We build water-care equipment to order for marinas, town lakes and canal keepers. They ask for an unmanned catamaran that sweeps up floating litter, so that nobody has to lean out of a dinghy with a hand net.

1. Ten boats a year, each for a single customer. Parts that get knocked must be replaceable one at a time.
2. It takes floating leaves, bags, cans and bottles up to half a litre, keeps anything 30 mm across or more, and sweeps at least 700 m² an hour.
3. It holds at least 45 litres, and 10 kg of wet litter. The catch must stay in when the boat stops or backs. One person empties it from a pontoon without tools.
4. It works three hours on a charge at an average 220 W, from 16 V packs to suit our customers' chargers. Packs are changed without tools.
5. It weighs no more than 45 kg without litter. Two people carry it by proper handholds.
6. It is at most 1,000 mm wide, 1,200 mm long and 600 mm high, works in 300 mm of water, and stands on a slipway without resting on its propellers.
7. It is driven by radio with a live picture, or follows a set route by itself. It senses obstacles ahead and astern, and turns on the spot between moorings.
8. It lives in fresh and salt water, sun and rain. With a hull holed and a full load it must still float.
9. The 12 mm test finger of IEC 60529 must not reach a propeller. A stop button on the boat cuts the drives, and releasing it must not start them.
10. Our shop works sheet metal and plastics. We can't laminate glass fibre, and our deburring tumbler takes pieces up to 300 mm.

The designer's answer:

## What the water and the carriers ask

The worst load afloat is 45 kg of boat and 10 kg of litter, possibly all packed aft. Ashore, two people may carry those 55 kg, or set them down on the keels. Under way the drives push an open bag through the water. With its front 0.47 m wide and 0.15 m deep, taken as a solid plate at 0.5 m/s, it drags ½ × 1,000 × 0.5² × 0.07 × 1.2 = 11 N.

## Where the litter goes

| Choice | Taken | Alternative | Why it loses |
|---|---|---|---|
| Collecting | Open net bag between the hulls | Belt up to a bin on deck | The boat comes to about 43 kg before cables; belt, rollers and motor don't fit into 2 kg |
| Emptying | Cassette slides out aft | Bag lifts out through the body | A 480 mm opening in a 632 mm body leaves 76 mm a side, and a battery is 115 mm wide |
| Steering | Two thrusters, 772 mm apart | One thruster and a rudder amidships | They stand in the cassette's way out, and a rudder does nothing at rest |
| Hull shells | Formed ASA, 5 mm | Folded aluminium, 2 mm | Both weigh 5.4 kg/m², but the aluminium needs long watertight welds |

## Floating with the catch aft

Each hull is 222 mm wide and 999 mm long. Both displace 37.5 litres at a draught of 180 mm and 66 litres in all. Two foam floats on the cassette's tail add 9.4 litres, half of it in reserve, just behind where the catch packs. That makes 75 litres against 55 kg. With 10 kg spread in the bag, the boat trims 1 degree by the stern.

The hulls are filled with poured closed-cell foam: 1.03 kg at 35 kg/m³ is 29 litres each. A leak finds no room, so no bulkheads are needed.

## Spanning the hulls

Two folded cross members, 50 x 6 mm in stainless 316, join the hulls. Suppose a full boat is set down and all its weight hangs on the inner floor screws: 270 N × 0.286 m, shared by two members, is 39 N m each. Through a tapped hole the section is 44 × 6²/6 = 264 mm³, which gives 146 MPa against a yield of about 205. At 4 mm it would be 330 MPa.

The aluminium bridge ties the sterns together over the cassette, and its two hand holes are the aft grips. Two shoulder handles are the forward ones, with the weight between.

## A cassette that can't drop

Flat runners lie 13 mm deep in grooved HDPE rails with 3 mm of play a side, so one pushed fully across still holds by 10 mm. Angled noses steer them in, and a ramp halves the side play before the lock meets the bridge. The grooves are open forward, so that weed is pushed out; whether grit can jam them is to be tested.

Four 6 mm hoops carry the 20 mm mesh. A bar across the front hoop, 90 mm under water, ties its legs and carries the bag's lip. A net apron with a floating head rope streams aft under way and rises to shut the mouth when the boat stops. A sprung 12 mm square bolt locks the cassette as it is pushed home.

Between bag and hull runs a strip of about 40 mm, through which litter could slip. A printed wedge on each hull, just ahead of the bag, closes it to 5 mm, or 8 with the cassette's play, from the lip's depth up to the level waterline. Above the wedge, the cross member leaves 24 mm, or 27 with the play. The wedges are glued on from outside, so that one can be cut off and renewed.

## Thrust without gears or rudder

Each bought flooded thruster drives a 76 mm propeller directly. At full throttle the propeller should take about 0.36 N m and give 45 N behind its guard (estimates, to be tested). The motor is rated for 0.5 N m with a 0.9 peak. The propeller sits on the rotor's bell, so the 5 mm shaft carries no drive torque; it runs in two polymer bushes. Before the guard's loss the thrust is about 53 N, also an estimate. It acts 52 mm under the mounting pad: 53 × 0.052 = 2.8 N m, or about 73 N on each of two M3 screws, 19 mm from the other pair.

Opposed thrust turns the boat with up to 2 × 45 × 0.386 = 35 N m, less what is lost astern. The stern's bottom rises at 25 degrees to let the wash pass. A stainless cage surrounds each thruster and comes off by two nuts.

## Pieces, materials and processes

| Pieces | Material | Process | What it asks of the shape |
|---|---|---|---|
| Hull bottoms, decks, belly, canopy, lid, hatch | ASA | Vacuum-formed, trimmed | Draft; both faces of each glued lap lie on a tool |
| Pads, blocks, wedges, tongues, handles, camera pod, fairings | PA12 | Printed | No feather edges; faces may follow the shells |
| Nose windows | Smoked resin | Printed | Flange inside |
| Cross members, cassette, guards, nut plates | Stainless 316 | Laser-cut, bent or sawn; frames welded | Flat blanks, plain rod |
| Bridge, hood, sensor brackets | Aluminium 5052 | Laser-cut, bent, powder-coated | Edges broken first; what exceeds 300 mm is brushed |
| Rails, heat plate | HDPE, aluminium 6061 | Milled | Straight grooves, open fins |

At ten boats a year, one forming tool per shape and no moulds for the small pieces suit the shop.

Thrusters, batteries, sensors, electrics, latches, net, floats and seals are bought. The interface board is our own.

## Keeping power dry and stoppable

Two 16 V, 24 Ah packs stand on either side of a sealed electronics box. They feed a diode combiner, main switch, fuses, contactor and two 30 A speed controllers. The controllers stand on a finned plate that closes a window in the floor, with its fins in the tunnel's spray.

The stop button breaks the contactor's coil and clears a latch, so the drives stay off until the operator arms them again by radio.

Sensor leads run through hoses in the foam and can be drawn out with the hull shut. Thruster leads run outside the hull to glands, with no plug under water.

## Building and mending it

1. Glue plates and blocks into the hull bottoms, join the decks, fit the hoses and glue the decks on.
2. Add brackets, wedges and thrusters, then bolt on cross members and bridge. With every hole stopped, pour the foam.
3. Fit rails, belly, tray and power parts, and glue on the fitted canopy.
4. Add heat plate, box, batteries, lid and hatch. Slide in the cassette.

Packs come out through the latched lid after two buckles and a plug. Brackets, sensors and thrusters unscrew from outside, and a hull comes off by its bolts.

## Check against the brief

| Need | Verdict |
|---|---|
| Replaceable parts | Met for fittings and whole hulls; decks and canopy are glued. Whether a deck may be changed with its hull, and the canopy with its belly, is a question for the buyer |
| Half-litre bottles | Met with a spread load: 99 mm clear under the fins when empty, about 74 mm full, for a bottle about 65 mm thick. Tight if all packs aft, and not shown: the trim at the fins has to be worked out, and the fins cut shorter if it takes over 9 mm |
| Pieces of 30 mm | Met in the bag: openings of 18 mm, 26 across corners |
| 700 m²/h | 0.47 × 0.5 × 3,600 = 850; speed to be tested |
| 45 litres, 10 kg | Met: about 55 litres, with 20 litres of buoyancy to spare |
| Catch stays in | To be tested |
| Emptying, pack change | Met without tools, with a spread load. With 10 kg packed aft, the hand must lift the cassette's tail as it is drawn |
| Three hours | 768/220 = 3.5 h; the draw is to be tested. The buyer must say whether the customers' chargers suit LiFePO4 packs that reach 18 V |
| 45 kg | To be weighed; about 1.9 kg is left for the cables |
| Carrying | Four handholds; met aft, with about 66 MPa in the 4 mm bridge against a yield of about 190. The printed forward handles take about 120 N each with the bag empty; their inserts and the canopy have yet to be worked out. With 10 kg packed aft, a 3 mm bridge would bear 171 MPa, too near the yield; at 4 mm it is 171 × (3/4)² = 96, for about 0.3 kg more |
| Size | Met: 994 x 1,077 x 502 mm, against 1,000 x 1,200 x 600 |
| 300 mm of water, slipway | Met: 180 mm draught, about 260 at the stern in the worst start. It stands on keels and guards |
| Radio, route, obstacles, turning | To be tested |
| Salt and sun | To be tested; the motors' ferritic bells rely on their coating |
| Holed hull | Met: 58 litres of foam and 9.4 of floats against 55 kg |
| Test finger | To be tested: the cage's gaps are 11.6 mm at most. The plate that carries the thruster closes the cage's top: its tail covers what would be a 14 mm slot over the tail cone, and the lead, which leaves sideways, has a crosswise slit 10 mm wide, where a notch open to the front would leave 25 mm |
| Stop button | Met by the circuit; to be tried on each boat |

The first, second and fourth points stay open; the others are trade-offs I accept:
- With 10 kg packed aft, a full-throttle start trims the boat 7 to 8 degrees and brings the water within 14 to 18 mm of the bag's rim (an estimate, to be tested). If the test brings water over the rim, the throttle must be made to rise slowly, or the bag's end wall must be higher.
- With that load and the cassette half drawn, the rim dips unless the hand lifts it. That takes less than lifting the full cassette out by its grips, which comes next. Whether an instruction to lift while drawing is enough has to be asked of the buyer; if not, the floats must grow.
- The two wedges beside the bag add drag. Taken as flat plates, 35 mm wide and 90 mm deep, they cost ½ × 1,000 × 0.5² × 0.0063 × 1.2 = 0.9 N (an estimate, to be tested).
- Formed walls thin out in the hull's deepest corners, where the foam backs them. The first hull has to be measured there, and thicker sheet taken if need be.
- Lid and hatch stand about 9 mm proud.

design.py (build123d, millimetres) builds the pieces and their assembly, and ends with product, the parts list, where each made piece names the folder of its shop programs. Its other words: bodies: what moves as one, the first standing still; joins: how the copies of a body hold; joints: a tree, each at 0 in the pose drawn; after: joints that move first; holds_by: the pair that keeps a setting, or hand, or load; loose: taken away before the rest moves; stops: copies that meet at the end of a range; followers: pushed along until they touch; cables: drawn only; order: each copy with the way it comes from, and how far; show: about six seconds of the product at work; comes_out: pulls right out; carries: the load of its use; yearly: how many are made in a year; spec: the ratings, loads, sizes and flows of such a product; turn: leaves its place by turning; drives: what moves each axis; tools: tool points with their payload; balances: it walks, flies, swims or balances. Part 1 of 4:

FILE: design.py
"""Unmanned litter-collecting catamaran. The bow points to -y, port is +x, and the keels stand on z = 0."""

import functools
import math
from bisect import bisect
from collections import namedtuple

from build123d import *


WALL, BOTTOM_WALL, LID_WALL, HATCH_WALL = 5, 4.6, 4, 3  # mean walls; what is glued to a face that no tool forms is bedded in gap-filling adhesive
GLUE, WASHER = 0.1, 0.8  # a bond line at its thinnest, which is also the bedding under fittings, and an M4 washer
# Hull bottoms and belly come out of hollow tools, decks and canopy off raised ones. Both faces of each lap are thus a tool's, and the two drafts
# leave a wedge of adhesive between them that opens to 1 mm and more
DRAFT, RAISED_DRAFT = math.tan(math.radians(1.1)), math.tan(math.radians(3))

# Hulls
HULL_X, HULL_HALF, DECK_TOP = 386, 110, 268  # HULL_X: from the centre plane to each keel
MID_FORE, MID_AFT = -235, 190  # the deck's parallel midbody
BOW_FULL, STERN_FULL = 2.6, 2.5  # 2 is an ellipse
BOW_Y, STERN_Y = -486, 511
LAP_LOW, LAP_HIGH = 182, 200  # the deck laps over the hull bottom
DECK_SEAM, SEAM_GAP = -230, 0.6  # the two decks are joined while they lie pushed home on their hull, so the seam takes up their length


def lap_line(z, grown):
    """A waterline that follows the deck's outline at the lap."""
    return z, HULL_HALF + grown, BOW_Y - grown, STERN_Y + grown, MID_FORE, MID_AFT


def side_half(z):
    """Half the width of the hull bottom's straight side."""
    return HULL_HALF - WALL - GLUE - (LAP_HIGH - z) * DRAFT


# Waterlines: height, half width, bow, stern, and where the bow's curve and the stern's begin
DECK_LINES = [*((*line, MID_FORE, MID_AFT) for line in ((DECK_TOP, 33, -262, 370), (267.5, 41, -282, 392), (264.5, 52, -318, 420), (258, 65, -372, 452),
                                                        (248, 81, -422, 478), (235, 94, -458, 495), (220, 104.5, -477, 506), (207, 109.4, -485, 510))),
              lap_line(LAP_HIGH, 0), lap_line(LAP_LOW, (LAP_HIGH - LAP_LOW) * RAISED_DRAFT)]
# A raked bow, and a bottom that runs up aft at 25 degrees: the propeller's wash passes under it both ways, and the guard's plate is 6 mm clear of it.
# Both hulls displace 37.5 litres at z = 180, centred at y = 20, and 66 litres in all; the cassette's floats hold 9.4 more. At 44 kg, centred at y = 83,
# the boat floats level at z = 180. With 10 kg of dead load in the bag it trims 1 degree by the stern, and 4 degrees with the cassette drawn out to its
BOTTOM_LINES = [(0, 40, -10, 72, 20, 38), (2, 54, -30, 88, 14, 43), (11, 75, -64, 113, 4, 52), (33, 94, -120, 159, -12, 74),
                (75, 101.8, -220, 245, -46, 126), (96, 102.8, -274, 288, -68, 154), (109, 103.1, -309, 315, -86, 172), (117, 103.2, -332, 334, -101, 183),
                (122, 103.3, -347, 372, -113, 188), (128, 103.5, -366, 448, -129, MID_AFT),
                *((z, side_half(z), *line, MID_AFT) for z, *line in ((137, -395, 488, -158), (150, -434, 501, -200), (165, -468, 505, -226))),
                *(lap_line(z, side_half(z) - HULL_HALF) for z in (LAP_LOW, LAP_HIGH))]
SEAM_STRAP, LAP_HOLE = (30, 3), 9  # LAP_HOLE: for M6, wide enough for a deck that seats high or low
CAP_Y, CAP_HOLE, CAP_D = 195, 50, 66  # the foam is poured through the cap
FOAM_BOND = 0.15  # the foam's skin, which takes up the scatter of the formed walls
DECK_SOCKET_Y, SEAL_HOLE, SENSOR_PLUG = 340, 8, (22, 14)  # SENSOR_PLUG: reach and height of its lead
CONDUIT_D, CONDUIT_BORE, CONDUIT_RADIUS, CONDUIT_DIP = 16, 13, 30, 50
SPIGOT_FLANGE, SPIGOT_LONG, SPIGOT_BORE = (24, 3.5), 12, 10.5
OUTLET_YS, OUTLET_Z = {"bow": -62, "stern": 45}, 228  # where the sensors' leads leave a deck's inner shoulder, under the body
THRUSTER_LEAD_D, CLIP_Y, CLIP = 6.3, 342, (12, 16, 5.5)  # CLIP: length, width, and height of the lead's middle
NUT_BAR = (15, 6)  # width and thickness of the tapped bars behind the thruster's and the bridge's blocks

# Sensor brackets: height of the face's top, and where the strap ends
BRACKETS = {"bow": (294, 312, 293), "stern": (315, 315, 308)}
BRACKET_Y, BRACKET_THICK, FACE_LEAN, LEG_SLOPE = 450, 2, 10, 38
FACE_FOOT_Y, LEG_FOOT_OUT, FOOT_TOE = 467, 10, 7  # the feet turn outward, each for one screw
FACE_HALF, FACE_TOP_HALF, FACE_FOOT_HALF, STRAP_END_HALF, LEG_HALF = 46, 28, 24, 15, 11
EYES_DOWN, EYE_PITCH, EYE_D, SENSOR_SCREWS = 22, 35, 16, 73
FOOT_PAD, FOOT_PAD_SET, NUT_PLATE = (12, 20, 1.5), 1.3, (12, 22, 4)
FOOT_BEDS = {"bow": (0.5, 0.1), "stern": (0.55, 0.1)}  # the adhesive between the curved deck and each flat nut plate

# Cross members and rails
CROSS_YS, CROSS_WIDE, CROSS_THICK, CROSS_RADIUS = (-100, 140), 50, 6, 9
LEG_X, LEG_LOW, LEG_HIGH, CROSS_FLAT = 270, 138, 236, 165
LEG_BOLTS = [(y, z) for z in (191, 150) for y in (-14, 14)]
INSERT_PLATE = (56, 60, 6)
WEDGE_X, WEDGE_YS, WEDGE_ZS = 248, (-127, -133, -163.5), (90, 180)  # its inner edge; its back, the front of that edge, and its front end; its height
RAIL_FORE, RAIL_AFT, RAIL_WIDE, RAIL_LOW, RAIL_HIGH = -135, 500, 20, 197, 228
RAIL_SCREW_Z, RAIL_SINK, RAIL_SINK_D, RAIL_BRIDGE_Y = 205, 10, 10, 480
GROOVE_Z, GROOVE_HIGH, GROOVE_DEEP, GROOVE_FLARE = 218, 8, 16, (14, 4)
RAIL_X = LEG_X - CROSS_THICK / 2  # its outer face
RAIL_FACE = RAIL_X - RAIL_WIDE

# Bridge, and the cassette's hood behind it
BRIDGE_FORE, BRIDGE_AFT, BRIDGE_Z, BRIDGE_HALF, BRIDGE_SLOPE, BRIDGE_THICK = 366, 525, 312.5, 204, 48.5, 4
BRIDGE_LEG_X, BRIDGE_LEG_LOW, BRIDGE_BOLT_YS, BRIDGE_BOLT_Z = 282.5, 180, (385, 425), 191
BRIDGE_SLOT, BRIDGE_SLOT_Y, TOP_SLOT_X = (26, 8), 425, 178
HAND_AT, HAND_HOLE, HAND_LINER = (62, 397), (96, 34), (2, 9, 8)  # HAND_LINER: its wall, and its flange's width and depth
HOOD_FORE, HOOD_AFT, HOOD_THICK, HOOD_GAP, HOOD_EDGE_X = 495, 590, 2, 4, 295
HOOD_SCREW_XS, STRAP_YS, STRAP_WIDE, STRAP_THICK, STRAP_RADIUS = (-175, -105, -35, 35, 105, 175), (543, 575), 18, 4, 4
PIN_Y, PIN_DOWN, PIN_SQUARE, PIN_CATCH, PIN_STROKE, PIN_SLOT = 508, 85, 12, 8, 12, (28, 16)
PLUNGER_BODY, PLUNGER_FLANGE, PLUNGER_STUDS = (18, 26), 3, 32

# Cassette
HOOP_D, HOOP_X, HOOP_LOW, HOOP_RADIUS, HOOP_LEAN, HOOP_TIP = 6, 240, 30, 30, 62, 50
HOOP_YS, FLOOR_ROD_X = (-117, 103, 283, 403), 80  # the hoops stand closer aft, where the catch packs
HOOP_FORE, HOOP_AFT = HOOP_YS[0], HOOP_YS[-1]
RUNNER_THICK, RUNNER_PLAY, RUNNER_NOSE, RUNNER_STOP = 4, 3, (48, 26), (24, 8)  # play a side; length and offset of its nose and of its stop
RUNNER_RAMP = (12, 1.5, 32)  # length, offset, and the land from there to the stop
GRIP_D, GRIP_LONG, GRIP_Y, TUBE_WALL = 19, 130, 200, 1.5  # the grips lie over the full cassette's centre of mass
PLUG_HEAD, PLUG_LONG, PLUG_GRIP = 3, 9, 0.2
PULL_D, PULL_SPAN, PULL_DROP, PULL_RADIUS = 16, 140, 62, 32
MESH, TWINE, TIES_AT = 20, 2, (1.5, 8.5, 16.5)
LIP_Z, LIP_TIE_XS = 90, (-160, 0, 160)  # the bag's lip lies 90 mm under the water
APRON, APRON_SLOPE, HEAD_ROPE, STAY_AT = (460, 140), 15, 10, (4, 5)  # STAY_AT: in meshes from the bag's rim and from its mouth
FLOAT_D, FLOAT_LONG, FLOAT_ROUND, FLOAT_Y, FLOAT_Z = 180, 190, 20, 500, 180  # half under water when the bag is empty
FLOAT_GRIP = 0.3  # by how much its bore is under the axle's size
AXLE_D, AXLE_THREAD, FLOAT_SPACER_D, HANGER_THICK, HANGER_EDGE = 10, 12, 20, 3, 12

# Thruster, its guard and its seat
THRUSTER_Y, THRUSTER_Z, PROPELLER_D, PROPELLER_PITCH, HUB_D, SHAFT_D = 390, 57, 76, 76, 40, 5
STATOR_D, STATOR_LONG, STATOR_BORE, STATOR_YOKE_D = 28, 14, 10, 13
TEETH, TOOTH_WIDE, TOOTH_TIP, SLOT_MOUTH = 12, 2.6, 0.8, 1.2
BELL_D, BELL_WALL, MAGNETS, MAGNET, AIR_GAP = 36, 1.8, 14, (2, 5), 0.5  # MAGNET: thickness and width
NOZZLE_D, NOZZLE_PAD, PAD_SCREWS = 97, 52, [(x, along) for along in (21, 40) for x in (-9.5, 9.5)]  # four M3 on a 19 mm square
GUARD_PLATE, GUARD_Y = (140, 156, 2.5), 409
GUARD_WINDOW = [(22, 349), (22, 378), (50, 396), (50, 446), (22, 452), (22, 468)]  # the port half of the opening that passes over the thruster
GUARD_D, GUARD_SPAN, GUARD_LOW, GUARD_RADIUS, GUARD_PITCH, GUARD_RODS = 4, 140, 2, 12, 15, 8  # ashore, the boat stands on its keels and leans on the guards
THRUSTER_BOLT_X, THRUSTER_BOLT_YS = 61, (372, 430)
THRUSTER_BOLTS, THRUSTER_LEAD_Y = [(x, y) for y in THRUSTER_BOLT_YS for x in (-THRUSTER_BOLT_X, THRUSTER_BOLT_X)], 368
GUARD_STUDS, STUD_HOLE, HEAD_HOLE = [(s * THRUSTER_BOLT_X, GUARD_Y) for s in (-1, 1)], 5, 10  # HEAD_HOLE: over each thruster bolt's head
THRUSTER_SEAT, THRUSTER_SEAT_Y, BLOCK_TOP, LEAD_NOTCH_Y = (144, 104), 402, 142, 375  # LEAD_NOTCH_Y: how far the pad's front is cut back
LEAD_SLIT, LEAD_SLIT_Y, PLATE_TAIL = (48, 10), 366, (56, 474)  # in the thruster's plate; PLATE_TAIL: its tail's width, and where it ends
THRUSTER_PAD_HIGH = 21  # its aft corners end in a flat land
PAD_Z = THRUSTER_Z + NOZZLE_PAD + GUARD_PLATE[2]  # the top of the thruster's plate
GUARD_TOP = PAD_Z - GUARD_PLATE[2]

# Centre body
BODY_Y = -30  # the middle of its plan
BODY_PLAN = [(0, -420), (60, -420), (115, -413), (152, -390), (173, -345), (200, -305), (243, -272), (281, -228), (307, -170), (316, -100), (316, -20),
             (316, 70),
             (316, 150), (316, 220), (297, 282), (242, 322), (165, 348), (85, 360), (0, 362)]  # control polygon of the port half
CROWN = [(-430, 430), (-340, 436), (-250, 439), (-140, 443), (-40, 442), (60, 429), (190, 390), (285, 357), (380, 334)]  # y, height on the centre plane
CAMBER_HALF, CAMBER_FULL = 345, (2.1, 1.15)  # its sections lie between an ellipse and a parabola
RIM_NOSE, RIM_SIDE, RIM_TAIL = 354, 259, 310  # the canopy's lower edge
ARCH = [(0, 1), (100, 0.97), (165, 0.8), (215, 0.4), (255, 0.08), (282, 0), (340, 0)]  # x, share of the rim's rise
FLOOR_Z, FLOOR_HALF, LAND_X, LAND_Z = 292, 170, 266, 249  # the belly's flat floor, and its lands over the hulls
GLAND_X, GLAND_YS, DRAIN_AT = 277, {"bow": -25, "stern": 8, "thruster": 75}, (277, 255)  # in the lands; the drains are at their aft ends
RAMP_FORE, RAMP_AFT = -190, 285  # the floor is flat between these
BODY_LAP, BELLY_ROUND = 12, 1.2  # BELLY_ROUND: width of its rounded edge over the drop
BELLY_DROP = [(0, 10), (130, 10), (200, 17), (240, 18), (285, 10), (340, 10)]  # x, how far its rounded edge hangs under the canopy's
CANOPY_ROUND = [(-430, 56), (-380, 56), (-200, 40), (0, 24), (380, 24)]  # y, width of its rounded edge
RIBS, RIB_PITCH = 7, 34
RIB_HEIGHTS = [(-396, 4), (-380, 8), (-355, 10), (-325, 10), (-290, 10), (-255, 9), (-220, 6), (-190, 2)]  # y, height
# The fairing's sections: z, and the centre and half axes of an ellipse
FAIRING = [(184, 277, -178, 6, 38), (212, 275, -183, 13, 45), (246, 256, -187, 28, 49), (294, 222, -198, 46, 60)]
FAIRING_GAP = 1
# Its rims are cut back to a land, where they would run out to nothing: on the belly (x, y), and fore and aft on the hull (y, z)
FAIRING_RIM = [(252, -136), (234, -141), (217, -146), (200, -155), (187, -169), (180, -188), (180, -208), (188, -227), (204, -235), (222, -237), (240, -236),
               (256, -238), (270, -240)]
FAIRING_TOES = [((-204, 184), (-230, 212)), ((-137, 211), (-153, 184))]
SLOT_Z, SLOT_HIGH, SLOT_INNER, SLOT_OUTER, SLOT_CUTTER = 376, 9, 13, 99, 32
HANDLE_AT, HANDLE_WAY, HANDLE_SCREWS = (229, -172), (1, 0.6), 96
HANDLE_FOOT, HANDLE_GRIP, HANDLE_SCOOP = (112, 34, 11), (98, 5, 35), (76, 16, 1.5)
HANDLE_FINGERS, HANDLE_LIP, HANDLE_FLOOR = 84, 5, 3
STOP_AT, STOP_HOLE, STOP_BED = (-160, 280), 22.5, 0.25  # 22 mm push-button hole to IEC 60947
DOME_Y, DOME_D, DOME_FLANGE, DOME_BASE, DOME_SCREWS = 288, 78, (88, 2.5), (104, 6), 96

# Lid, hatch and camera
LID_GAP, HATCH_GAP, SEAL_WIDE, SEAL_HIGH = 5.6, 5.5, 10, 8  # both covers lie on the same seal
LID_PLAN = [(160, -205), (252, -75), (252, 152), (194, 228)]  # corners of the port half
LID_CORNER, MARGIN = 40, 26  # MARGIN: by how much a cover overlaps its opening
RIDGE_ACROSS = [(0, 0), (100, 0), (124, 1), (148, 1), (180, 0), (300, 0)]
RIDGE_ALONG = [(-260, 0), (-178, 0), (-90, 8), (30, 13), (125, 16), (200, 0), (300, 0)]
HATCH_HALF, HATCH_AFT, HATCH_LOW, HATCH_CORNER, HATCH_OPEN_FORE = 130, -225, 388, 70, -372
TONGUE_SLOPE, LID_TONGUE, HATCH_TONGUE, TONGUE_SCREW = 30, (102, 138), (24, 58), (130, -150)  # the port tongues' two ends in x
LID_RIB, LID_RIB_PLAY, LID_RIB_AFT = (8, 20), 1.5, 110
HATCH_RIB_YS, HATCH_RIB_LOW = (-325, -269), 418  # the hatch's two cross ribs, and their underside
COVER_STOP, STOP_LEAD_IN = (50, 24, 3, 10), (6, 25)  # width, length, depth into the opening and lean
LID_TILT, HATCH_TILT = 1.5, 1.5
LID_LATCH, LID_KEEPER, HATCH_LATCH_Z, HATCH_KEEPER_Z = (241, 200), (216, 178), 376, 403
# A latch, along and above its base: the lever's pivot, and its holes for the link, on the lid and on the hatch
LATCH_PIVOT, LINK_HOLES, LINK_LONG, LINK_WIRE, HOOK_HIGH = (7, 13), ((-3, 7.5), (-3, 11)), 41, 2, 12
LINK_HALF, LINK_THREAD = 8.5, 7  # LINK_THREAD: to each side of a swivel
SWIVEL, SWIVEL_STUB = (4, 5, 5), (2.5, 1.8)
LATCH_SCREW_XS, KEEPER_SCREW_XS = (-5.5, 5.5), (-3.5, 6.5)
POD_AT, POD_D, POD_WIDE, POD_ROUND, POD_TILT = (0, -245, 475.5), 52, 56, 13, 15
POD_FEET, POD_FOOT_DROP, FRICTION_WASHER, WASHER_SINK, SHOULDER = (7, 12), 24, (22, 3), 1.1, (5, 20)
CHEEK_PROFILE, CHEEK_THICK, CHEEK_SCREW_YS = [(-366, 425), (-366, 440.5), (-276, 483.5), (-226, 487.5), (-226, 425)], 26, (-280, -315)
CHEEK_TOE_Y, CHEEK_TOE_SKEW = -356, 13  # the toe ends in a land 2 high, where it would run out to nothing
CAMERA, CAMERA_Y, CAMERA_LEAD_Y, SEAL_BORE = (19, 16, 19), -11, -13, 2.7  # the seal grips a 3 mm lead
POCKET_PLAY, POD_CAP_PLAY = 0.2, 0.3  # a side, round the camera and round the cap
SLIT_WIDE, SLIT_THICK, SLIT_FROM, SLIT_ARC = 8, 1.5, -30, 84
# The groove in the pod's floor, y and z: the camera's lead slides in along it from behind, and has room at its end for the whole tilt
LEAD_GROOVE, LEAD_GROOVE_WIDE = [(-14, -9), (POD_D / 2, -9), (POD_D / 2, -30), (-2, -30), (-24, -24)], 5

# Inside the body
FLOOR_TOP = FLOOR_Z + WALL
BEARER, BEARER_BOLT_XS, BEARER_SCREW_XS, BEARER_SINK = (330, 30, 6), (-150, -100, 100, 150), (-50, 50), 1
TRAY_HALF, TRAY_AFT, TRAY_THICK, TRAY_LIPS = 195, 203, 2, (22, 12)
TRAY_Z = FLOOR_TOP + BEARER[2] + TRAY_THICK
BATTERY, BATTERY_X, BATTERY_Y, BELT_YS, BELT = (115, 228, 78), 124, -9, (-55, 55), (25, 1.2)
BELT_WINDOW = (90, 45, 6)  # in the tray, between each strap's two slots: with its pack out, a strap is threaded anew through it
BATTERY_PLAY, STANDOFF_D, STANDOFF_HOLE, SIDE_STOPS, END_STOPS = 0.25, 7.1, 7, 88, 40  # each pack stands between six studs and the tray's front lip
BOX, BOX_Y, BOX_WALL, BOX_MOUNTS, MOUNT_HIGH = (120, 200, 70), -20, 3, [(x, y) for y in (-48, 84) for x in (-46, 46)], 8
BOX_Z = TRAY_Z + MOUNT_HIGH
BOX_GLAND_UP, FRONT_GLAND_XS, REAR_GLAND_XS = 44, (-32, 0, 32), (-20, 20)
BOARD, BOARD_Y, BOARD_HOLES, BOARD_UP = (100, 80, 1.6), 28, [(x, y) for y in (-35, 35) for x in (-45, 45)], 9
POWER_Y = 174
POWER_PARTS = {"Diode combiner": (142, 68), "Main switch": (58, 62), "Fuse block": (-28, 72), "Contactor": (-114, 52)}  # x, screw centres
HEAT_PLATE, HEAT_Y, HEAT_SCREWS, HEAT_WINDOW = (124, 90, 5), 240, [(x, y) for y in (-36, 36) for x in (-50, 0, 50)], (94, 54, 7)
FINS = (9, 3.5, 10, 7)  # count, thickness, pitch, height
PEDESTAL_HIGH, PEDESTAL_PLAY = 13, 1
HEAT_GASKET, HEAT_GASKET_SET, CONTROLLER, CONTROLLER_X = 1.5, 1.2, (30, 46, 14), 26
VENT_AT = (120, 255)
RECEIVER_Y, RECEIVER_Z = -318, 384


def curve(table):
    """A smooth function through the pairs of a table, which never overshoots them."""
    xs, vs = zip(*table)
    rates = [(v - u) / (b - a) for a, b, u, v in zip(xs, xs[1:], vs, vs[1:])]
    slopes = [rates[0], *(2 * p * q / (p + q) if p * q > 0 else 0 for p, q in zip(rates, rates[1:])), rates[-1]]

    def value(x):
        k = min(max(bisect(xs, x) - 1, 0), len(rates) - 1)
        h = xs[k + 1] - xs[k]
        t = (x - xs[k]) / h
        return (1 + 2 * t) * (1 - t) ** 2 * vs[k] + t * (1 - t) ** 2 * h * slopes[k] + t * t * (3 - 2 * t) * vs[k + 1] + t * t * (t - 1) * h * slopes[k + 1]

    return value


def lifted(surface, t, s, by):
    """The point of a surface at t (anticlockwise round it) and s (from its middle to its rim), moved along the normal that points up in the middle."""
    here = Vector(surface(t, s))
    if not by:
        return here
    round_it, out = Vector(surface(t + 1e-3, s)) - Vector(surface(t - 1e-3, s)), Vector(surface(t, s + 1e-3)) - Vector(surface(t, s - 1e-3))
    return here + out.normalized().cross(round_it.normalized()).normalized() * by


def evenly(surface, spots, first, last, count):
    """Values of s at even steps over a surface, as measured at some values of t: a loft through uneven rings bulges."""
    fine = [first + (last - first) * k / 120 for k in range(121)]
    run = [0]
    for a, b in zip(fine, fine[1:]):
        run.append(run[-1] + sum(math.dist(surface(t, a), surface(t, b)) for t in spots))
    along = curve(list(zip(run, fine)))
    return [along(run[-1] * k / count) for k in range(count + 1)]


def skin(bands):
    """The faces of a moulding: a loft through each band of rings, and the flat inside the first ring."""
    return [Face(bands[0][0]), *(face for rings in bands for face in Shell.make_loft(rings).faces())]


def moulding(outer, inner):
    """A shell between two sets of rings, closed along its rim."""
    return Solid(Shell([*skin(outer), *skin(inner), *Shell.make_loft([outer[-1][-1], inner[-1][-1]]).faces()]))


def pontoon_end(lines, stern):
    """The surface of a bow or a stern, through a table of waterlines: t runs from 0 to 1 round it, and s counts the lines."""
    run = [0]
    for a, b in zip(lines, lines[1:]):
        run.append(run[-1] + math.dist(a, b) ** 0.6)
    columns, counted = [curve(list(zip(run, column))) for column in zip(*lines)], curve(list(enumerate(run)))
    full, way = (STERN_FULL, 1) if stern else (BOW_FULL, -1)

    def surface(t, s):
        z, half, *ends = (column(counted(s)) for column in columns)
        tip, root = ends[stern::2]
        c, n = math.cos(math.pi * t), math.sin(math.pi * t)
        r = (abs(c) ** full + abs(n) ** full) ** (-1 / full)
        return way * half * r * c, root + (tip - root) * r * n, z

    return surface


@functools.cache
def pontoon_rings(name, by=0):
    """Bands of rings of the "deck" or the "bottom", so far outside its outer face. The last band is the straight lap."""
    lines, up = {"deck": (DECK_LINES, 1), "bottom": (BOTTOM_LINES, -1)}[name]
    ends, lap = [pontoon_end(lines, stern) for stern in (0, 1)], len(lines) - 2

    def ring(s):
        bow, stern = ([lifted(end, i / 32, s, up * by) for i in range(33)] for end in ends)
        for point in (bow + stern) * (s < 1e-6 or s > lap - 1e-6):
            point.Z = lines[round(s)][0] + up * by * (s < 1)
        curves = [Edge.make_spline(points, [Vector(0, to * way, 0) * (points[1] - points[0]).length for to in (1, -1)], parameters=list(range(33)), scale=False)
                  for points, way in ((bow, -1), (stern, 1))]
        return Wire([curves[0], Edge.make_line(bow[-1], stern[0]), curves[1], Edge.make_line(stern[-1], bow[0])])

    both = lambda t, s: ends[t > 1](t % 1, s)
    return [[ring(s) for s in evenly(both, (0, 0.2, 0.5, 1.2, 1.5), 0, lap, 3 * lap)], [ring(lap), ring(lap + 1)]]


@functools.cache
def pontoon(name, by=0):
    """The solid within the "deck" or the "bottom", grown by so much."""
    return Solid(Shell([*skin(pontoon_rings(name, by)), Face(pontoon_rings(name, by)[-1][-1])]))


PLAN_POINTS = BODY_PLAN + [(-x, y) for x, y in BODY_PLAN[-2:0:-1]]
crown, arch, belly_drop, canopy_round, ridge_across, ridge_along = map(curve, (CROWN, ARCH, BELLY_DROP, CANOPY_ROUND, RIDGE_ACROSS, RIDGE_ALONG))


def plan(t, inset=0):
    """The body's outline from above, a B-spline that starts at the nose."""
    k, u = math.floor(t), t % 1
    near = [PLAN_POINTS[(k + i) % len(PLAN_POINTS)] for i in (-1, 0, 1, 2)]
    x, y, dx, dy = (sum(w * p[i] for w, p in zip(weights, near)) / 6 for weights in (
        ((1 - u) ** 3, 3 * u ** 3 - 6 * u * u + 4, -3 * u ** 3 + 3 * u * u + 3 * u + 1, u ** 3),
        (-(1 - u) ** 2, 3 * u * u - 4 * u, -3 * u * u + 2 * u + 1, u * u)) for i in (0, 1))
    return x - inset * dy / math.hypot(dx, dy), y + inset * dx / math.hypot(dx, dy)


def rim(x, y):
    """The height of the canopy's lower edge."""
    aft = (y - BODY_PLAN[0][1]) / (BODY_PLAN[-1][1] - BODY_PLAN[0][1])
    return RIM_SIDE + (RIM_NOSE + (RIM_TAIL - RIM_NOSE) * aft - RIM_SIDE) * arch(abs(x))


def dome(x, y):
    """The height of the canopy, before its edge is rounded."""
    return RIM_SIDE + BODY_LAP + (crown(y) - RIM_SIDE - BODY_LAP) * (1 - (abs(x) / CAMBER_HALF) ** CAMBER_FULL[0]) ** (1 / CAMBER_FULL[1])


floor_across = curve([(0, FLOOR_Z), (FLOOR_HALF, FLOOR_Z), ((FLOOR_HALF + LAND_X) / 2, (FLOOR_Z + LAND_Z) / 2 + 2), (LAND_X, LAND_Z), (340, LAND_Z)])


def roof(x, y, share):
    """The height of the belly, which is the roof of the litter tunnel: it flares up to the mouth and to the tail."""
    way = (y - BODY_Y) / share + BODY_Y  # where the ray from the middle meets the outline
    start = RAMP_FORE if y < BODY_Y else RAMP_AFT
    past = max((y - start) * math.copysign(1, start), 0)
    return floor_across(abs(x)) + (rim(x, y) - belly_drop(abs(x)) - floor_across(abs(x))) * (past / max(abs(way - start), 40)) ** 2


def body_surface(name):
    """The "canopy" or the "belly": s runs to 1 over the top, to 2 round the edge, and to 3 along the lap."""
    canopy = name == "canopy"

    def surface(t, s):
        along = max(s - 2, 0) * BODY_LAP
        x, y = plan(t, (BODY_LAP - along) * RAISED_DRAFT if canopy else (BODY_LAP - along) * DRAFT + WALL + GLUE + BODY_LAP * RAISED_DRAFT)
        knee = 1 - (canopy_round(y) if canopy else BELLY_ROUND * belly_drop(abs(x))) / math.hypot(x, y - BODY_Y)
        turn = min(max(s - 1, 0), 1) * math.pi / 2
        share = 0.12 + (knee - 0.12) * min(s, 1) + (1 - knee) * math.sin(turn)
        x, y = x * share, BODY_Y + (y - BODY_Y) * share
        edge = rim(x, y) + (BODY_LAP - along if canopy else along)
        return x, y, edge + ((dome(x, y) if canopy else roof(x, y, share)) - edge) * math.cos(turn)

    return surface


@functools.cache
def body_rings(name, by=0, far=None):
    """Bands of rings of the "canopy" or the "belly", so far outside its outer face. With far, the lap runs on to a flat at that height."""
    surface, up, count = body_surface(name), 1 if name == "canopy" else -1, 3 * len(PLAN_POINTS)

    def ring(s):
        points = [lifted(surface, i / 3, s, up * by) for i in range(count)]
        middle = sum(point.Z for point in points) / count
        for point in points * (s in (0, 3)):
            point.Z = middle if s == 0 else far or rim(point.X, point.Y) + BODY_LAP * (name == "belly")
        return Wire([Edge.make_spline(points, periodic=True, parameters=list(range(count + 1)))])

    spots = range(0, len(BODY_PLAN), 3)
    zones = (0, 18 if name == "canopy" else 30), (1, 10)
    return [[ring(s) for s in evenly(surface, spots, first, first + 1, steps)] for first, steps in zones] + [[ring(2), ring(3)]]


@functools.cache
def body(name, by=0):
    """The solid within the "canopy" or the "belly", grown by so much, and carried on past its rim."""
    bands = body_rings(name, by, 200 if name == "canopy" else 420)
    return Solid(Shell([*skin(bands), Face(bands[-1][-1])]))


def raised(height, x, y, by):
    """The height at x, y of a surface that lies so far above another, measured square to it."""
    u, v = x, y
    for _ in range(8):
        normal = Vector(height(u - 0.1, v) - height(u + 0.1, v), height(u, v - 0.1) - height(u, v + 0.1), 0.2).normalized()
        u, v = (u + x - by * normal.X) / 2, (v + y - by * normal.Y) / 2
    return height(u, v) + by * normal.Z


def lid_middle(x, y):
    """The middle of the lid's wall: the canopy's crown with two ridges on it."""
    slope = math.hypot(dome(x + 0.5, y) - dome(x - 0.5, y), dome(x, y + 0.5) - dome(x, y - 0.5))
    return dome(x, y) + (LID_GAP + LID_WALL / 2) * math.hypot(1, slope) + ridge_across(abs(x)) * ridge_along(y)


LID_STATIONS = [0, 30, 58, 78, 90, 98, 104, 111, 118, 124, 131, 140, 148, 156, 165, 174, 182, 192, 206, 222, 238, 252, 266, 278]


@functools.cache
def under_lid(by=0):
    """The solid under the lid's outer face, grown by so much."""
    xs, sections = [-x for x in LID_STATIONS[:0:-1]] + LID_STATIONS, []
    for y in range(-240, 261, 20):
        top = Edge.make_spline([(x, y, raised(lid_middle, x, y, by + LID_WALL / 2)) for x in xs], parameters=xs)
        corners = [top @ 1, (xs[-1], y, RIM_SIDE), (xs[0], y, RIM_SIDE), top @ 0]
        sections.append(Wire([top, *(Edge.make_line(a, b) for a, b in zip(corners, corners[1:]))]))
    return Solid.make_loft(sections)


def lid_outline(inset=0):
    with BuildSketch() as outline:
        Polygon(*LID_PLAN, *[(-x, y) for x, y in LID_PLAN[::-1]], align=None)
        fillet(outline.vertices(), LID_CORNER)
        if inset:
            offset(amount=-inset)
    return outline.sketch


def hatch_outline():
    with BuildSketch() as outline:
        with Locations((0, HATCH_AFT)):
            Rectangle(2 * HATCH_HALF, 220, align=(Align.CENTER, Align.MAX))
        fillet(outline.vertices().group_by(Axis.Y)[-1], HATCH_CORNER)
    return outline.sketch


def hatch_opening(grown=0):
    with BuildSketch() as outline:
        with Locations((0, (HATCH_OPEN_FORE + HATCH_AFT - MARGIN) / 2)):
            RectangleRounded(2 * (HATCH_HALF - MARGIN + grown), HATCH_AFT - MARGIN - HATCH_OPEN_FORE + 2 * grown, HATCH_CORNER - MARGIN + grown)
    return outline.sketch


def prism(outline, low=RIM_SIDE + 10, high=520):
    """An upright prism over an outline."""
    return Solid.extrude(Pos(0, 0, low) * outline.face(), (0, 0, high - low))


def facing(origin, way, x_way=None):
    """A plane that faces one way, with its x as near another as can be."""
    way = Vector(way).normalized()
    return Plane(origin=origin, x_dir=x_way and Vector(x_way) - way * way.dot(Vector(x_way)), z_dir=way)


def seat(surface, starts, near, free, x_way):
    """The plane that touches a surface where a line through a near point, along the axis named free, meets it."""
    i, j = (k for k in range(3) if "XYZ"[k] != free)
    t, s = min(starts, key=lambda start: math.dist(surface(*start), near))
    for _ in range(12):
        here, beside, beyond = surface(t, s), surface(t + 1e-4, s), surface(t, s + 1e-4)
        (a, b, e), (c, d, f) = ((beside[k] - here[k], beyond[k] - here[k], near[k] - here[k]) for k in (i, j))
        t, s = t + 1e-4 * (e * d - b * f) / (a * d - b * c), s + 1e-4 * (a * f - e * c) / (a * d - b * c)
    return facing(surface(t, s), lifted(surface, t, s, 1) - Vector(surface(t, s)), x_way)


BODY_STARTS = [(t, s / 6) for t in range(len(PLAN_POINTS)) for s in range(1, 17)]


@functools.cache
def on_canopy(x, y, x_way=(1, 0, 0)):
    return seat(body_surface("canopy"), BODY_STARTS, (x, y, dome(x, y)), "Z", x_way)


@functools.cache
def on_nose(x, z, x_way=(0, 0, 1)):
    return seat(body_surface("canopy"), BODY_STARTS, (x, BODY_PLAN[0][1], z), "Y", x_way)


@functools.cache
def belly_z(x, y):
    return seat(body_surface("belly"), BODY_STARTS, (x, y, FLOOR_Z + 20), "Z", (1, 0, 0)).origin.Z


@functools.cache
def on_deck(y):
    """The plane that touches a deck on its centre line."""
    if DECK_LINES[0][2] <= y <= DECK_LINES[0][3]:
        return facing((0, y, DECK_TOP), (0, 0, 1), (0, 1, 0))
    return seat(pontoon_end(DECK_LINES, int(y > 0)), [(0.5, s / 4) for s in range(1, 24)], (0, y, DECK_TOP - 10), "Z", (0, 1, 0))


def on_side(y, z, x_way=(0, 1, 0)):
    """The plane that touches a port deck's inner side."""
    at_y = max(y, MID_AFT + 1)
    plane = seat(pontoon_end(DECK_LINES, 1), [(1 - t / 20, s / 4) for t in range(1, 6) for s in range(12, 36)], (-HULL_HALF, at_y, z), "X", x_way)
    return Plane(plane.origin + (0, y - at_y, 0), plane.x_dir, plane.z_dir)


def touching(height, x, y, x_way=(1, 0, 0)):
    """The plane that touches a surface which is given by its height."""
    return facing((x, y, height(x, y)), (height(x - 0.5, y) - height(x + 0.5, y), height(x, y - 0.5) - height(x, y + 0.5), 1), x_way)


def on_lid(x, y):
    return touching(lid_middle, x, y).offset(LID_WALL / 2)


def turned(plane):
    """The same plane, facing the other way."""
    return Plane(plane.origin, plane.x_dir, -plane.z_dir)


def shifted(plane, x=0, y=0, z=0):
    return Plane(plane.from_local_coords((x, y, z)), plane.x_dir, plane.z_dir)


# A hole enters at its plane's origin, against the normal. sink: the diameter of a countersink; pitch: it is tapped
Bore = namedtuple("Bore", "plane d depth sink pitch", defaults=(0, 0))
SINK_UNDER = 0.2  # countersunk heads lie so far under the face
PITCH = {2: 0.4, 3: 0.5, 4: 0.7, 5: 0.8, 6: 1, 12: 1.5, 16: 1.5}
CLEAR = {3: 3.4, 4: 4.5, 5: 5.5, 6: 6.6}
CLINCH = {4: (5.4, 7.9, 2), 5: (6.4, 8.7, 2)}  # hole, body and height of self-clinching nuts
INSERT_LONG, INSERT_HOLE = {3: 4, 4: 6, 5: 8}, {3: 4, 4: 5.6, 5: 6.4}  # heat-set inserts, and their catalogue holes


def sunk(plane, d, depth, under=SINK_UNDER):
    """The hole for a countersunk screw to ISO 10642."""
    return Bore(plane, CLEAR[d], depth, round(2.24 * d + 2 * under, 1))


def drills(bores):
    """What the drills take out."""
    solids = []
    for bore in bores:
        r, rim_r = bore.d / 2, max(bore.sink, bore.d) / 2
        corners = [(0, 1), (rim_r + bool(bore.sink), 1), *[(r, r - rim_r)] * bool(bore.sink), (r, -bore.depth), (0, -bore.depth)]
        solids.append(bore.plane * Solid.revolve(Face(Wire.make_polygon([(x, 0, z) for x, z in corners])), 360, Axis.Z))
    return solids


def pierced(shell, bores):
    """Drills a lofted shell hole by hole, each drill turned until it bites."""
    for bore in bores:
        tries = (shell.cut(drills([bore])[0].rotate(Axis(bore.plane.origin, bore.plane.z_dir), turn)) for turn in range(0, 360, 15))
        shell = next(cut for cut in tries if cut.is_valid and len(cut.faces()) > len(shell.faces()) + bool(bore.sink))
    return shell


def insert_hole(plane, d, lead=0):
    """The blind hole for a heat-set insert whose mouth is at the plane, and the way to it."""
    cuts = drills([Bore(plane, INSERT_HOLE[d], INSERT_LONG[d] + 2)])
    return cuts + drills([Bore(plane.offset(lead), INSERT_HOLE[d] + 1, lead - 0.5)]) if lead else cuts


def flanges(corners, thick, radius):
    """A sheet bent along Y through the corners (x, z) of its middle: each flange's start, end and plane in the flat, and each bend's angle."""
    ways = [Vector(b[0] - a[0], 0, b[1] - a[1]) for a, b in zip(corners, corners[1:])]
    turns = [math.atan2(a.X * b.Z - a.Z * b.X, a.dot(b)) for a, b in zip(ways, ways[1:])]
    backs = [0, *((radius + thick / 2) * math.tan(abs(turn) / 2) for turn in turns), 0]
    spans, at = [], 0
    for k, way in enumerate(ways):
        along = way.normalized()
        up, length = Vector(-along.Z, 0, along.X), way.length - backs[k] - backs[k + 1]
        spans.append((at, at + length, Plane(Vector(corners[k][0], 0, corners[k][1]) + along * (backs[k] - at) - up * thick / 2, along, up)))
        at += length + (abs(turns[k]) * (radius + neutral(thick, radius) * thick) if k < len(turns) else 0)
    return spans, [math.degrees(turn) for turn in turns]


def neutral(thick, radius):
    return 0.38 if radius <= thick else 0.43


def in_flat(span, point):
    """Where a point over a flange lies in the flat."""
    return tuple(span[2].to_local_coords(Vector(point)))[:2]


def folded(flat, corners, thick, radius):
    """The flat blank, bent."""
    spans, turns = flanges(corners, thick, radius)
    solids = []
    for (start, end, plane), turn in zip(spans, [*turns, 0]):
        flange = Solid.extrude((flat.face() & Pos((start + end) / 2, 0) * Face.make_rect(end - start, 2000)).face(), (0, 0, thick))
        solids.append(plane * flange)
        for face in flange.faces().filter_by(Plane.YZ).filter_by_position(Axis.X, end - 1e-3, end + 1e-3) if turn else []:
            solids.append(plane * Solid.revolve(face, abs(turn), Axis((end, 0, thick + radius if turn > 0 else -radius), (0, -turn, 0))))
    return solids[0].fuse(*solids[1:]).clean()


def both_sides(half):
    """The corners of a shape across the boat, from those of its port half, outermost first."""
    return [(-x, z) for x, z in half] + half[::-1]


def wire_through(corners, radius, plane):
    with BuildLine(plane) as line:
        FilletPolyline(*corners, radius=radius)
    return line.wire()


def tangents(corners, radii):
    """The ends of a run through corners in space and of each of its bends, with the way that it goes there."""
    corners = [Vector(corner) for corner in corners]
    ways = [(b - a).normalized() for a, b in zip(corners, corners[1:])]
    points = [(corners[0], ways[0])]
    for corner, before, after, radius in zip(corners[1:], ways, ways[1:], radii):
        back = radius * math.tan(math.radians(before.get_angle(after)) / 2)
        points += [(corner - before * back, before), (corner + after * back, after)]
    return [*points, (corners[-1], ways[-1])]


def swept(path, d, bore=0):
    """A rod or a tube along a path."""
    with BuildPart() as rod:
        with BuildSketch(Plane(path @ 0, z_dir=path % 0)):
            Circle(d / 2)
            if bore:
                Circle(bore / 2, mode=Mode.SUBTRACT)
        sweep(path=path)
    return rod.part


def revolved(corners):
    """A body of revolution about Z, from its half section (r, z)."""
    return Solid.revolve(Face(Wire.make_polygon([(r, 0, z) for r, z in corners])), 360, Axis.Z)


def mirrored(part):
    with BuildPart() as other:
        add(part)
        mirror(about=Plane.YZ, mode=Mode.REPLACE)
    return other.part


ON, UNDER = (Align.CENTER, Align.CENTER, Align.MIN), (Align.CENTER, Align.CENTER, Align.MAX)
UP, DOWN, PORT, STARBOARD, FORE, AFT = (0, 0, 1), (0, 0, -1), (1, 0, 0), (-1, 0, 0), (0, -1, 0), (0, 1, 0)


# ---- Hulls. Each is drawn about its own keel; the port hull's inner side is -x

LAP_MID = (LAP_LOW + LAP_HIGH) / 2
ENDS = {"bow": -1, "stern": 1}
DECK_SOCKETS = {end: facing(on_deck(way * DECK_SOCKET_Y).origin, on_deck(way * DECK_SOCKET_Y).z_dir, (0, way, 0)) for end, way in ENDS.items()}
OUTLETS = {end: on_side(y, OUTLET_Z) for end, y in OUTLET_YS.items()}


def lap_holes(d):
    return [*(Bore(facing((-HULL_HALF - 1, at + y, z), STARBOARD), d, 18) for at in CROSS_YS for y, z in LEG_BOLTS if z > LAP_LOW),
            *(Bore(facing((-HULL_HALF + 8, y, BRIDGE_BOLT_Z), STARBOARD), d, 36) for y in BRIDGE_BOLT_YS)]


HULL_HOLES = [*lap_holes(CLEAR[6]), *(Bore(facing((-HULL_HALF, at + y, z), STARBOARD), CLEAR[6], 18) for at in CROSS_YS for y, z in LEG_BOLTS if z < LAP_LOW),
              *(Bore(facing((x, y, PAD_Z), DOWN), CLEAR[5], BLOCK_TOP - PAD_Z) for x, y in THRUSTER_BOLTS)]


def bracket_feet(end):
    """Where the foot of a bracket's face, and that of its leg, stand on the deck."""
    top, strap_y, strap_z = BRACKETS[end]
    leg_y = strap_y - (strap_z - DECK_TOP - BRACKET_THICK) / math.tan(math.radians(LEG_SLOPE))
    return [on_deck(ENDS[end] * y) for y in (FACE_FOOT_Y, round(leg_y) - LEG_FOOT_OUT)]


FOOT_PLATES = [turned(foot.offset(-WALL - bed)) for end in ENDS for foot, bed in zip(bracket_feet(end), FOOT_BEDS[end])]


def deck_holes(end):
    holes = [*(Bore(foot, CLEAR[4], WALL + 3) for foot in bracket_feet(end)), Bore(DECK_SOCKETS[end], 12, WALL + 4, 0, PITCH[12])]
    if end == "bow":
        return holes
    return [*holes, *lap_holes(LAP_HOLE), Bore(on_deck(CAP_Y), CAP_HOLE, WALL + 4), *(Bore(plane, SEAL_HOLE, WALL + 3) for plane in OUTLETS.values())]


@functools.cache
def make_port_hull():
    with BuildPart() as hull:
        add(moulding(pontoon_rings("bottom"), pontoon_rings("bottom", -BOTTOM_WALL)))
        add(drills(HULL_HOLES), mode=Mode.SUBTRACT)
    return hull.part


def make_starboard_hull():
    return mirrored(make_port_hull())


@functools.cache
def make_port_deck():
    with BuildPart() as deck:
        add(moulding(pontoon_rings("deck"), pontoon_rings("deck", -WALL)))
        split(bisect_by=facing((0, DECK_SEAM + SEAM_GAP / 2, 0), AFT))
        add(drills(deck_holes("stern")), mode=Mode.SUBTRACT)
    return deck.part


def make_starboard_deck():
    return mirrored(make_port_deck())


def make_bow_deck():
    with BuildPart() as deck:
        add(moulding(pontoon_rings("deck"), pontoon_rings("deck", -WALL)))
        split(bisect_by=facing((0, DECK_SEAM - SEAM_GAP / 2, 0), FORE))
        add(drills(deck_holes("bow")), mode=Mode.SUBTRACT)
    return deck.part


def seam_arch(thick):
    """What lies less than so far inside a deck, along its cross seam."""
    with BuildPart() as arch:
        with Locations((0, DECK_SEAM, LAP_HIGH + 0.5)):
            Box(2 * HULL_HALF + 10, SEAM_STRAP[0], DECK_TOP - LAP_HIGH + 5, align=ON)
        add(pontoon("deck", -WALL - GLUE - thick), mode=Mode.SUBTRACT)
    return arch.part


def make_seam_strap():
    """Backs the cross seam of the two decks."""
    with BuildPart() as strap:
        add(seam_arch(SEAM_STRAP[1]))
        add(pontoon("deck", -WALL - GLUE), mode=Mode.INTERSECT)
    return strap.part


SPIGOT_SEAT = WALL + SPIGOT_FLANGE[1]  # where a hose ends, under the deck's outer face


def conduit_corners(end):
    return [plane.offset(-by).origin for plane, by in ((DECK_SOCKETS[end], SPIGOT_SEAT), (DECK_SOCKETS[end], CONDUIT_DIP), (OUTLETS[end], CONDUIT_DIP),
                                                       (OUTLETS[end], SPIGOT_SEAT))]


def conduit_path(end):
    points = tangents(conduit_corners(end), [CONDUIT_RADIUS] * 2)
    return Wire([Edge.make_tangent_arc(a, way, b) if k % 2 else Edge.make_line(a, b) for k, ((a, way), (b, _)) in enumerate(zip(points, points[1:]))])


@functools.cache
def make_conduit(end):
    """Bought hose, glued over a spigot under a sensor's socket and one under its outlet. A lead is pushed through it, or drawn out, with the hull shut."""
    return swept(conduit_path(end), CONDUIT_D, CONDUIT_BORE)


def spigot(hole):
    """Its flange is glued under a hole in the deck while the deck is still open, and keeps the foam out of the hose."""
    with BuildPart() as stub:
        with BuildSketch(hole.offset(-SPIGOT_SEAT)):
            Circle(CONDUIT_BORE / 2 - GLUE / 2)
        extrude(amount=-SPIGOT_LONG)
        chamfer(stub.edges().sort_by(Axis(hole.origin, hole.z_dir))[0], 0.4)
        with BuildSketch(hole):
            Circle(SPIGOT_FLANGE[0] / 2)
        extrude(amount=-SPIGOT_SEAT)
        add(drills([Bore(hole, SPIGOT_BORE, SPIGOT_SEAT + SPIGOT_LONG + 1)]), mode=Mode.SUBTRACT)
        add(pontoon("deck", -WALL - GLUE), mode=Mode.INTERSECT)
    return stub.part


def make_bow_spigot():
    return spigot(DECK_SOCKETS["bow"])


def make_stern_spigot():
    return spigot(DECK_SOCKETS["stern"])


def make_outlet_spigot():
    return spigot(on_side(0, OUTLET_Z))

@functools.cache
def make_port_foam():
    """Rigid closed-cell foam, poured in shots once every socket and screw is in, so that the hull has no room for water. Its pockets are plain"""
    bottom, deck = pontoon_rings("bottom", -BOTTOM_WALL - FOAM_BOND), pontoon_rings("deck", -WALL - FOAM_BOND)[:1]
    bottom, deck = ([*bands[:-1], [*bands[-1][:-1], Pos(0, 0, FOAM_BOND) * bands[-1][-1]]] for bands in (bottom, deck))  # its ledge lies on the bottom's rim
    with BuildPart() as foam:
        add(Solid(Shell([*skin(bottom), Face(deck[0][-1], [bottom[-1][-1]]), *skin(deck)])))
        with Locations(*[(-HULL_HALF, y, PLATE_Z) for y in CROSS_YS]):
            Box(44, INSERT_PLATE[0] + 1, INSERT_PLATE[1] + 1, mode=Mode.SUBTRACT)
        with Locations((BRIDGE_BLOCK_X + NUT_BAR[1] + 2, BRIDGE_SEAT_Y, BRIDGE_BOLT_Z - 1)):
            Box(60, BRIDGE_SEAT_LONG + 1, LAP_HIGH - LAP_LOW + 1, align=(Align.MAX, Align.CENTER, Align.CENTER), mode=Mode.SUBTRACT)
        with Locations((0, THRUSTER_SEAT_Y, BLOCK_TOP + NUT_BAR[1] + 2)):
            Box(THRUSTER_SEAT[0] + 1, THRUSTER_SEAT[1] + 1, 40, align=UNDER, mode=Mode.SUBTRACT)
        with Locations(*FOOT_PLATES):
            Box(NUT_PLATE[0] + 1, NUT_PLATE[1] + 1, 2 * NUT_PLATE[2] + 10, mode=Mode.SUBTRACT)
        with Locations(on_deck(CAP_Y)):
            Cylinder(CAP_HOLE / 2 + 0.5, 13, align=UNDER, mode=Mode.SUBTRACT)
        with Locations(*DECK_SOCKETS.values(), *OUTLETS.values()):
            Cylinder(SPIGOT_FLANGE[0] / 2 + 0.5, SPIGOT_SEAT + GLUE, align=UNDER, mode=Mode.SUBTRACT)
        add([seam_arch(SEAM_STRAP[1] + GLUE), *(swept(conduit_path(end), CONDUIT_D + 2 * GLUE) for end in ENDS)], mode=Mode.SUBTRACT)
    return foam.part


def make_starboard_foam():
    return mirrored(make_port_foam())


PLATE_Z = LEG_LOW + 1 + INSERT_PLATE[1] / 2
PLATE_SEAT = facing((BOTTOM_WALL + GLUE - side_half(PLATE_Z), 0, PLATE_Z), (1, 0, DRAFT), AFT)  # on the inside of the hull's inner side
PLATE_HOLES = [Bore(facing(PLATE_SEAT.to_local_coords(Vector(PLATE_SEAT.origin.X - (z - PLATE_Z) * DRAFT, y, z)), (0, DRAFT, -1)), 6, INSERT_PLATE[2] + 3, 0,
                    PITCH[6]) for y, z in LEG_BOLTS]


def insert_plate_flat():
    with BuildSketch() as flat:
        RectangleRounded(*INSERT_PLATE[:2], 5)
    return flat.sketch


def make_insert_plate():
    with BuildPart() as plate:
        extrude(insert_plate_flat(), INSERT_PLATE[2])
        add(drills(PLATE_HOLES), mode=Mode.SUBTRACT)
    return plate.part


def make_leg_pad():
    """Packs a cross member's leg out to the hull's side and to the deck's lap."""
    face, lap = LEG_X + CROSS_THICK / 2 - HULL_X, lambda z: -HULL_HALF - GLUE - (LAP_HIGH - z) * RAISED_DRAFT
    with BuildPart() as pad:
        with BuildSketch(Plane.XZ):
            Polygon((face, LEG_LOW), (-side_half(LEG_LOW) - GLUE, LEG_LOW), (-side_half(LAP_LOW) - GLUE, LAP_LOW - 0.5), (lap(LAP_LOW), LAP_LOW - 0.5),
                    (lap(LAP_HIGH), LAP_HIGH), (face, LAP_HIGH), align=None)
        extrude(amount=CROSS_WIDE / 2, both=True)
        add(drills(Bore(facing((face, y, z), STARBOARD), CLEAR[6], 12) for y, z in LEG_BOLTS), mode=Mode.SUBTRACT)
    return pad.part


@functools.cache
def make_port_wedge():
    """Closes the strip between hull and bag, just ahead of the bag, and steers litter in. Its front ends in a land, where it would run out to nothing."""
    edge, (back, tip, front), (low, high) = WEDGE_X - HULL_X, WEDGE_YS, WEDGE_ZS
    with BuildPart() as wedge:
        with BuildSketch(Plane.XY.offset(low)):
            Polygon((edge, back), (edge, tip), (edge + tip - front, front), (-80, front), (-80, back), align=None)
        extrude(amount=high - low)
        add(pontoon("bottom", GLUE), mode=Mode.SUBTRACT)
    return wedge.part


def make_starboard_wedge():
    return mirrored(make_port_wedge())


BRIDGE_SEAT_Y, BRIDGE_SEAT_LONG, BRIDGE_BLOCK_X = sum(BRIDGE_BOLT_YS) / 2, 66, -66


@functools.cache
def make_port_bridge_pad():
    """A wedge between the bridge's leg and the tapering stern."""
    face = BRIDGE_LEG_X + BRIDGE_THICK / 2 - HULL_X
    with BuildPart() as pad:
        with Locations((face, BRIDGE_SEAT_Y, LAP_MID)):
            Box(30, BRIDGE_SEAT_LONG, LAP_HIGH - LAP_LOW - 1, align=(Align.MIN, Align.CENTER, Align.CENTER))
        add(pontoon("deck", GLUE), mode=Mode.SUBTRACT)
        add(drills(Bore(facing((face, y, BRIDGE_BOLT_Z), STARBOARD), CLEAR[6], 30) for y in BRIDGE_BOLT_YS), mode=Mode.SUBTRACT)
    return pad.part


def make_starboard_bridge_pad():
    return mirrored(make_port_bridge_pad())


@functools.cache
def make_port_bridge_block():
    """A wedge inside the tapering stern, which the bridge's bolts clamp between the hull and their nut bar."""
    with BuildPart() as block:
        with Locations((BRIDGE_BLOCK_X, BRIDGE_SEAT_Y, LAP_HIGH - 1)):
            Box(45, BRIDGE_SEAT_LONG, LAP_HIGH - LAP_LOW, align=(Align.MAX, Align.CENTER, Align.MAX))
        add(pontoon("bottom", -BOTTOM_WALL - GLUE), mode=Mode.INTERSECT)
        add(drills(Bore(facing((BRIDGE_BLOCK_X, y, BRIDGE_BOLT_Z), PORT), CLEAR[6], 40) for y in BRIDGE_BOLT_YS), mode=Mode.SUBTRACT)
    return block.part


def make_starboard_bridge_block():
    return mirrored(make_port_bridge_block())


def make_thruster_block():
    """A frame in the stern's bottom, which the thruster's bolts clamp between the hull and their two nut bars."""
    with BuildPart() as block:
        with BuildSketch(Plane.XY.offset(PAD_Z)):
            with Locations((0, THRUSTER_SEAT_Y)):
                RectangleRounded(*THRUSTER_SEAT, 14)
                RectangleRounded(84, 64, 10, mode=Mode.SUBTRACT)
            with Locations(*THRUSTER_BOLTS):
                Circle(CLEAR[5] / 2, mode=Mode.SUBTRACT)
        extrude(amount=BLOCK_TOP - PAD_Z)
        add(pontoon("bottom", -BOTTOM_WALL - GLUE), mode=Mode.INTERSECT)
    return block.part


def tapped_holes(d, apart, thick):
    return [Bore(facing((x, 0, thick), UP), d, thick + 3, 0, PITCH[d]) for x in sorted({-apart / 2, apart / 2})]


NUT_BARS = {"thruster": (5, THRUSTER_BOLT_YS[1] - THRUSTER_BOLT_YS[0]), "bridge": (6, BRIDGE_BOLT_YS[1] - BRIDGE_BOLT_YS[0])}  # thread, and centres


def nut_bar_flat(name):
    with BuildSketch() as flat:
        SlotCenterToCenter(NUT_BARS[name][1], NUT_BAR[0])
    return flat.sketch


def nut_bar(name):
    """Its bolts draw it onto its block. They clamp plastics, so they get 2 N m only, and are held by their locking sealant."""
    with BuildPart() as bar:
        extrude(nut_bar_flat(name), NUT_BAR[1])
        add(drills(tapped_holes(*NUT_BARS[name], NUT_BAR[1])), mode=Mode.SUBTRACT)
    return bar.part


def make_thruster_nut_bar():
    return nut_bar("thruster")


def make_bridge_nut_bar():
    return nut_bar("bridge")


def nut_plate_flat():
    with BuildSketch() as flat:
        RectangleRounded(*NUT_PLATE[:2], 2)
    return flat.sketch


def make_nut_plate():
    """Glued behind a wall, for an M4 screw that goes in from outside."""
    with BuildPart() as plate:
        extrude(nut_plate_flat(), NUT_PLATE[2])
        add(drills(tapped_holes(4, 0, NUT_PLATE[2])), mode=Mode.SUBTRACT)
    return plate.part


def make_thruster_pad():
    """Levels the thruster's plate under the rising stern. Its front edge is cut back, for the lead to leave on either side."""
    with BuildPart() as pad:
        with BuildSketch(Plane.XY.offset(PAD_Z)):
            with Locations((0, THRUSTER_SEAT_Y)):
                RectangleRounded(GUARD_PLATE[0], THRUSTER_SEAT[1], 12)
            Polygon((0, LEAD_NOTCH_Y), (-HULL_HALF, CLIP_Y + 7), (0, CLIP_Y - 7), (HULL_HALF, CLIP_Y + 7), align=None, mode=Mode.SUBTRACT)
            for spots, d in ((THRUSTER_BOLTS, CLEAR[5]), ([(x, THRUSTER_Y + along) for x, along in PAD_SCREWS], 8)):
                with Locations(*spots):
                    Circle(d / 2, mode=Mode.SUBTRACT)
        extrude(amount=THRUSTER_PAD_HIGH)
        add(pontoon("bottom", GLUE), mode=Mode.SUBTRACT)
    return pad.part


def make_lead_clip():
    """Bought bond-on clip, into which the thruster's lead snaps; the lead runs along x."""
    long, wide, high = CLIP
    with BuildPart() as clip:
        Box(long, wide, 1.5, align=ON)
        with BuildSketch(Plane.YZ):
            with Locations((0, high)):
                Circle(high - 0.5)
                Circle(THRUSTER_LEAD_D / 2, mode=Mode.SUBTRACT)
                Rectangle(0.7 * THRUSTER_LEAD_D, high, align=(Align.CENTER, Align.MIN), mode=Mode.SUBTRACT)
        extrude(amount=long / 2 - 2, both=True)
    return clip.part


def make_grommet(hole, bore, grip):
    """Bought rubber grommet, drawn unsqueezed; z = 0 is the outer face of the wall."""
    r = hole / 2 + 0.4
    with BuildPart() as grommet:
        add(revolved([(bore / 2, 1.5), (r + 0.6, 1.5), (r + 1.6, 0), (r, 0), (r, -grip), (r + 0.6, -grip), (r - 0.4, -grip - 1.5), (bore / 2, -grip - 1.5)]))
    return grommet.part


def make_cap_collar():
    with BuildPart() as collar:
        add(revolved([(22, 1.5), (CAP_D / 2 - 0.5, 1.5), (CAP_D / 2, 0), (CAP_HOLE / 2 - GLUE, 0), (CAP_HOLE / 2 - GLUE, -11), (CAP_HOLE / 2 - 1, -12),
                      (22, -12)]))
    return collar.part


def make_deck_cap():
    with BuildPart() as cap:
        add(revolved([(0, 6), (CAP_D / 2 - 5, 6), (CAP_D / 2 - 3, 4), (CAP_D / 2 - 3, 1.5), (22, 1.5), (22, -10), (19, -10), (19, 2), (0, 2)]))
    return cap.part


# ---- Sensor brackets. Each is bent along Y, with its face toward -x


def bracket_bends(end):
    (top, strap_y, strap_z), way = BRACKETS[end], ENDS[end]

    def foot(plane, corner, angle):
        """The toe of the foot that lies on that plane, and where a line down from a corner meets the foot."""
        screw = plane.offset(FOOT_PAD_SET + BRACKET_THICK / 2).origin
        screw, normal = Vector(-way * screw.Y, screw.Z), Vector(-way * plane.z_dir.Y, plane.z_dir.Z)
        down = Vector(math.cos(math.radians(angle)), math.sin(math.radians(angle)))
        heel = Vector(corner) + down * ((screw - Vector(corner)).dot(normal) / down.dot(normal))
        return [(p.X, p.Y) for p in (screw + (screw - heel).normalized() * FOOT_TOE, heel)]

    face, leg = bracket_feet(end)
    corners = [*foot(face, (-BRACKET_Y, top), -90 - FACE_LEAN), (-BRACKET_Y, top), (-strap_y, strap_z), *foot(leg, (-strap_y, strap_z), -LEG_SLOPE)[::-1]]
    return corners, BRACKET_THICK, BRACKET_THICK


def sensor_seat(end):
    """The back of the bracket's face, between the eyes; its normal points out."""
    start, stop, plane = flanges(*bracket_bends(end))[0][1]
    return shifted(plane, stop - EYES_DOWN)
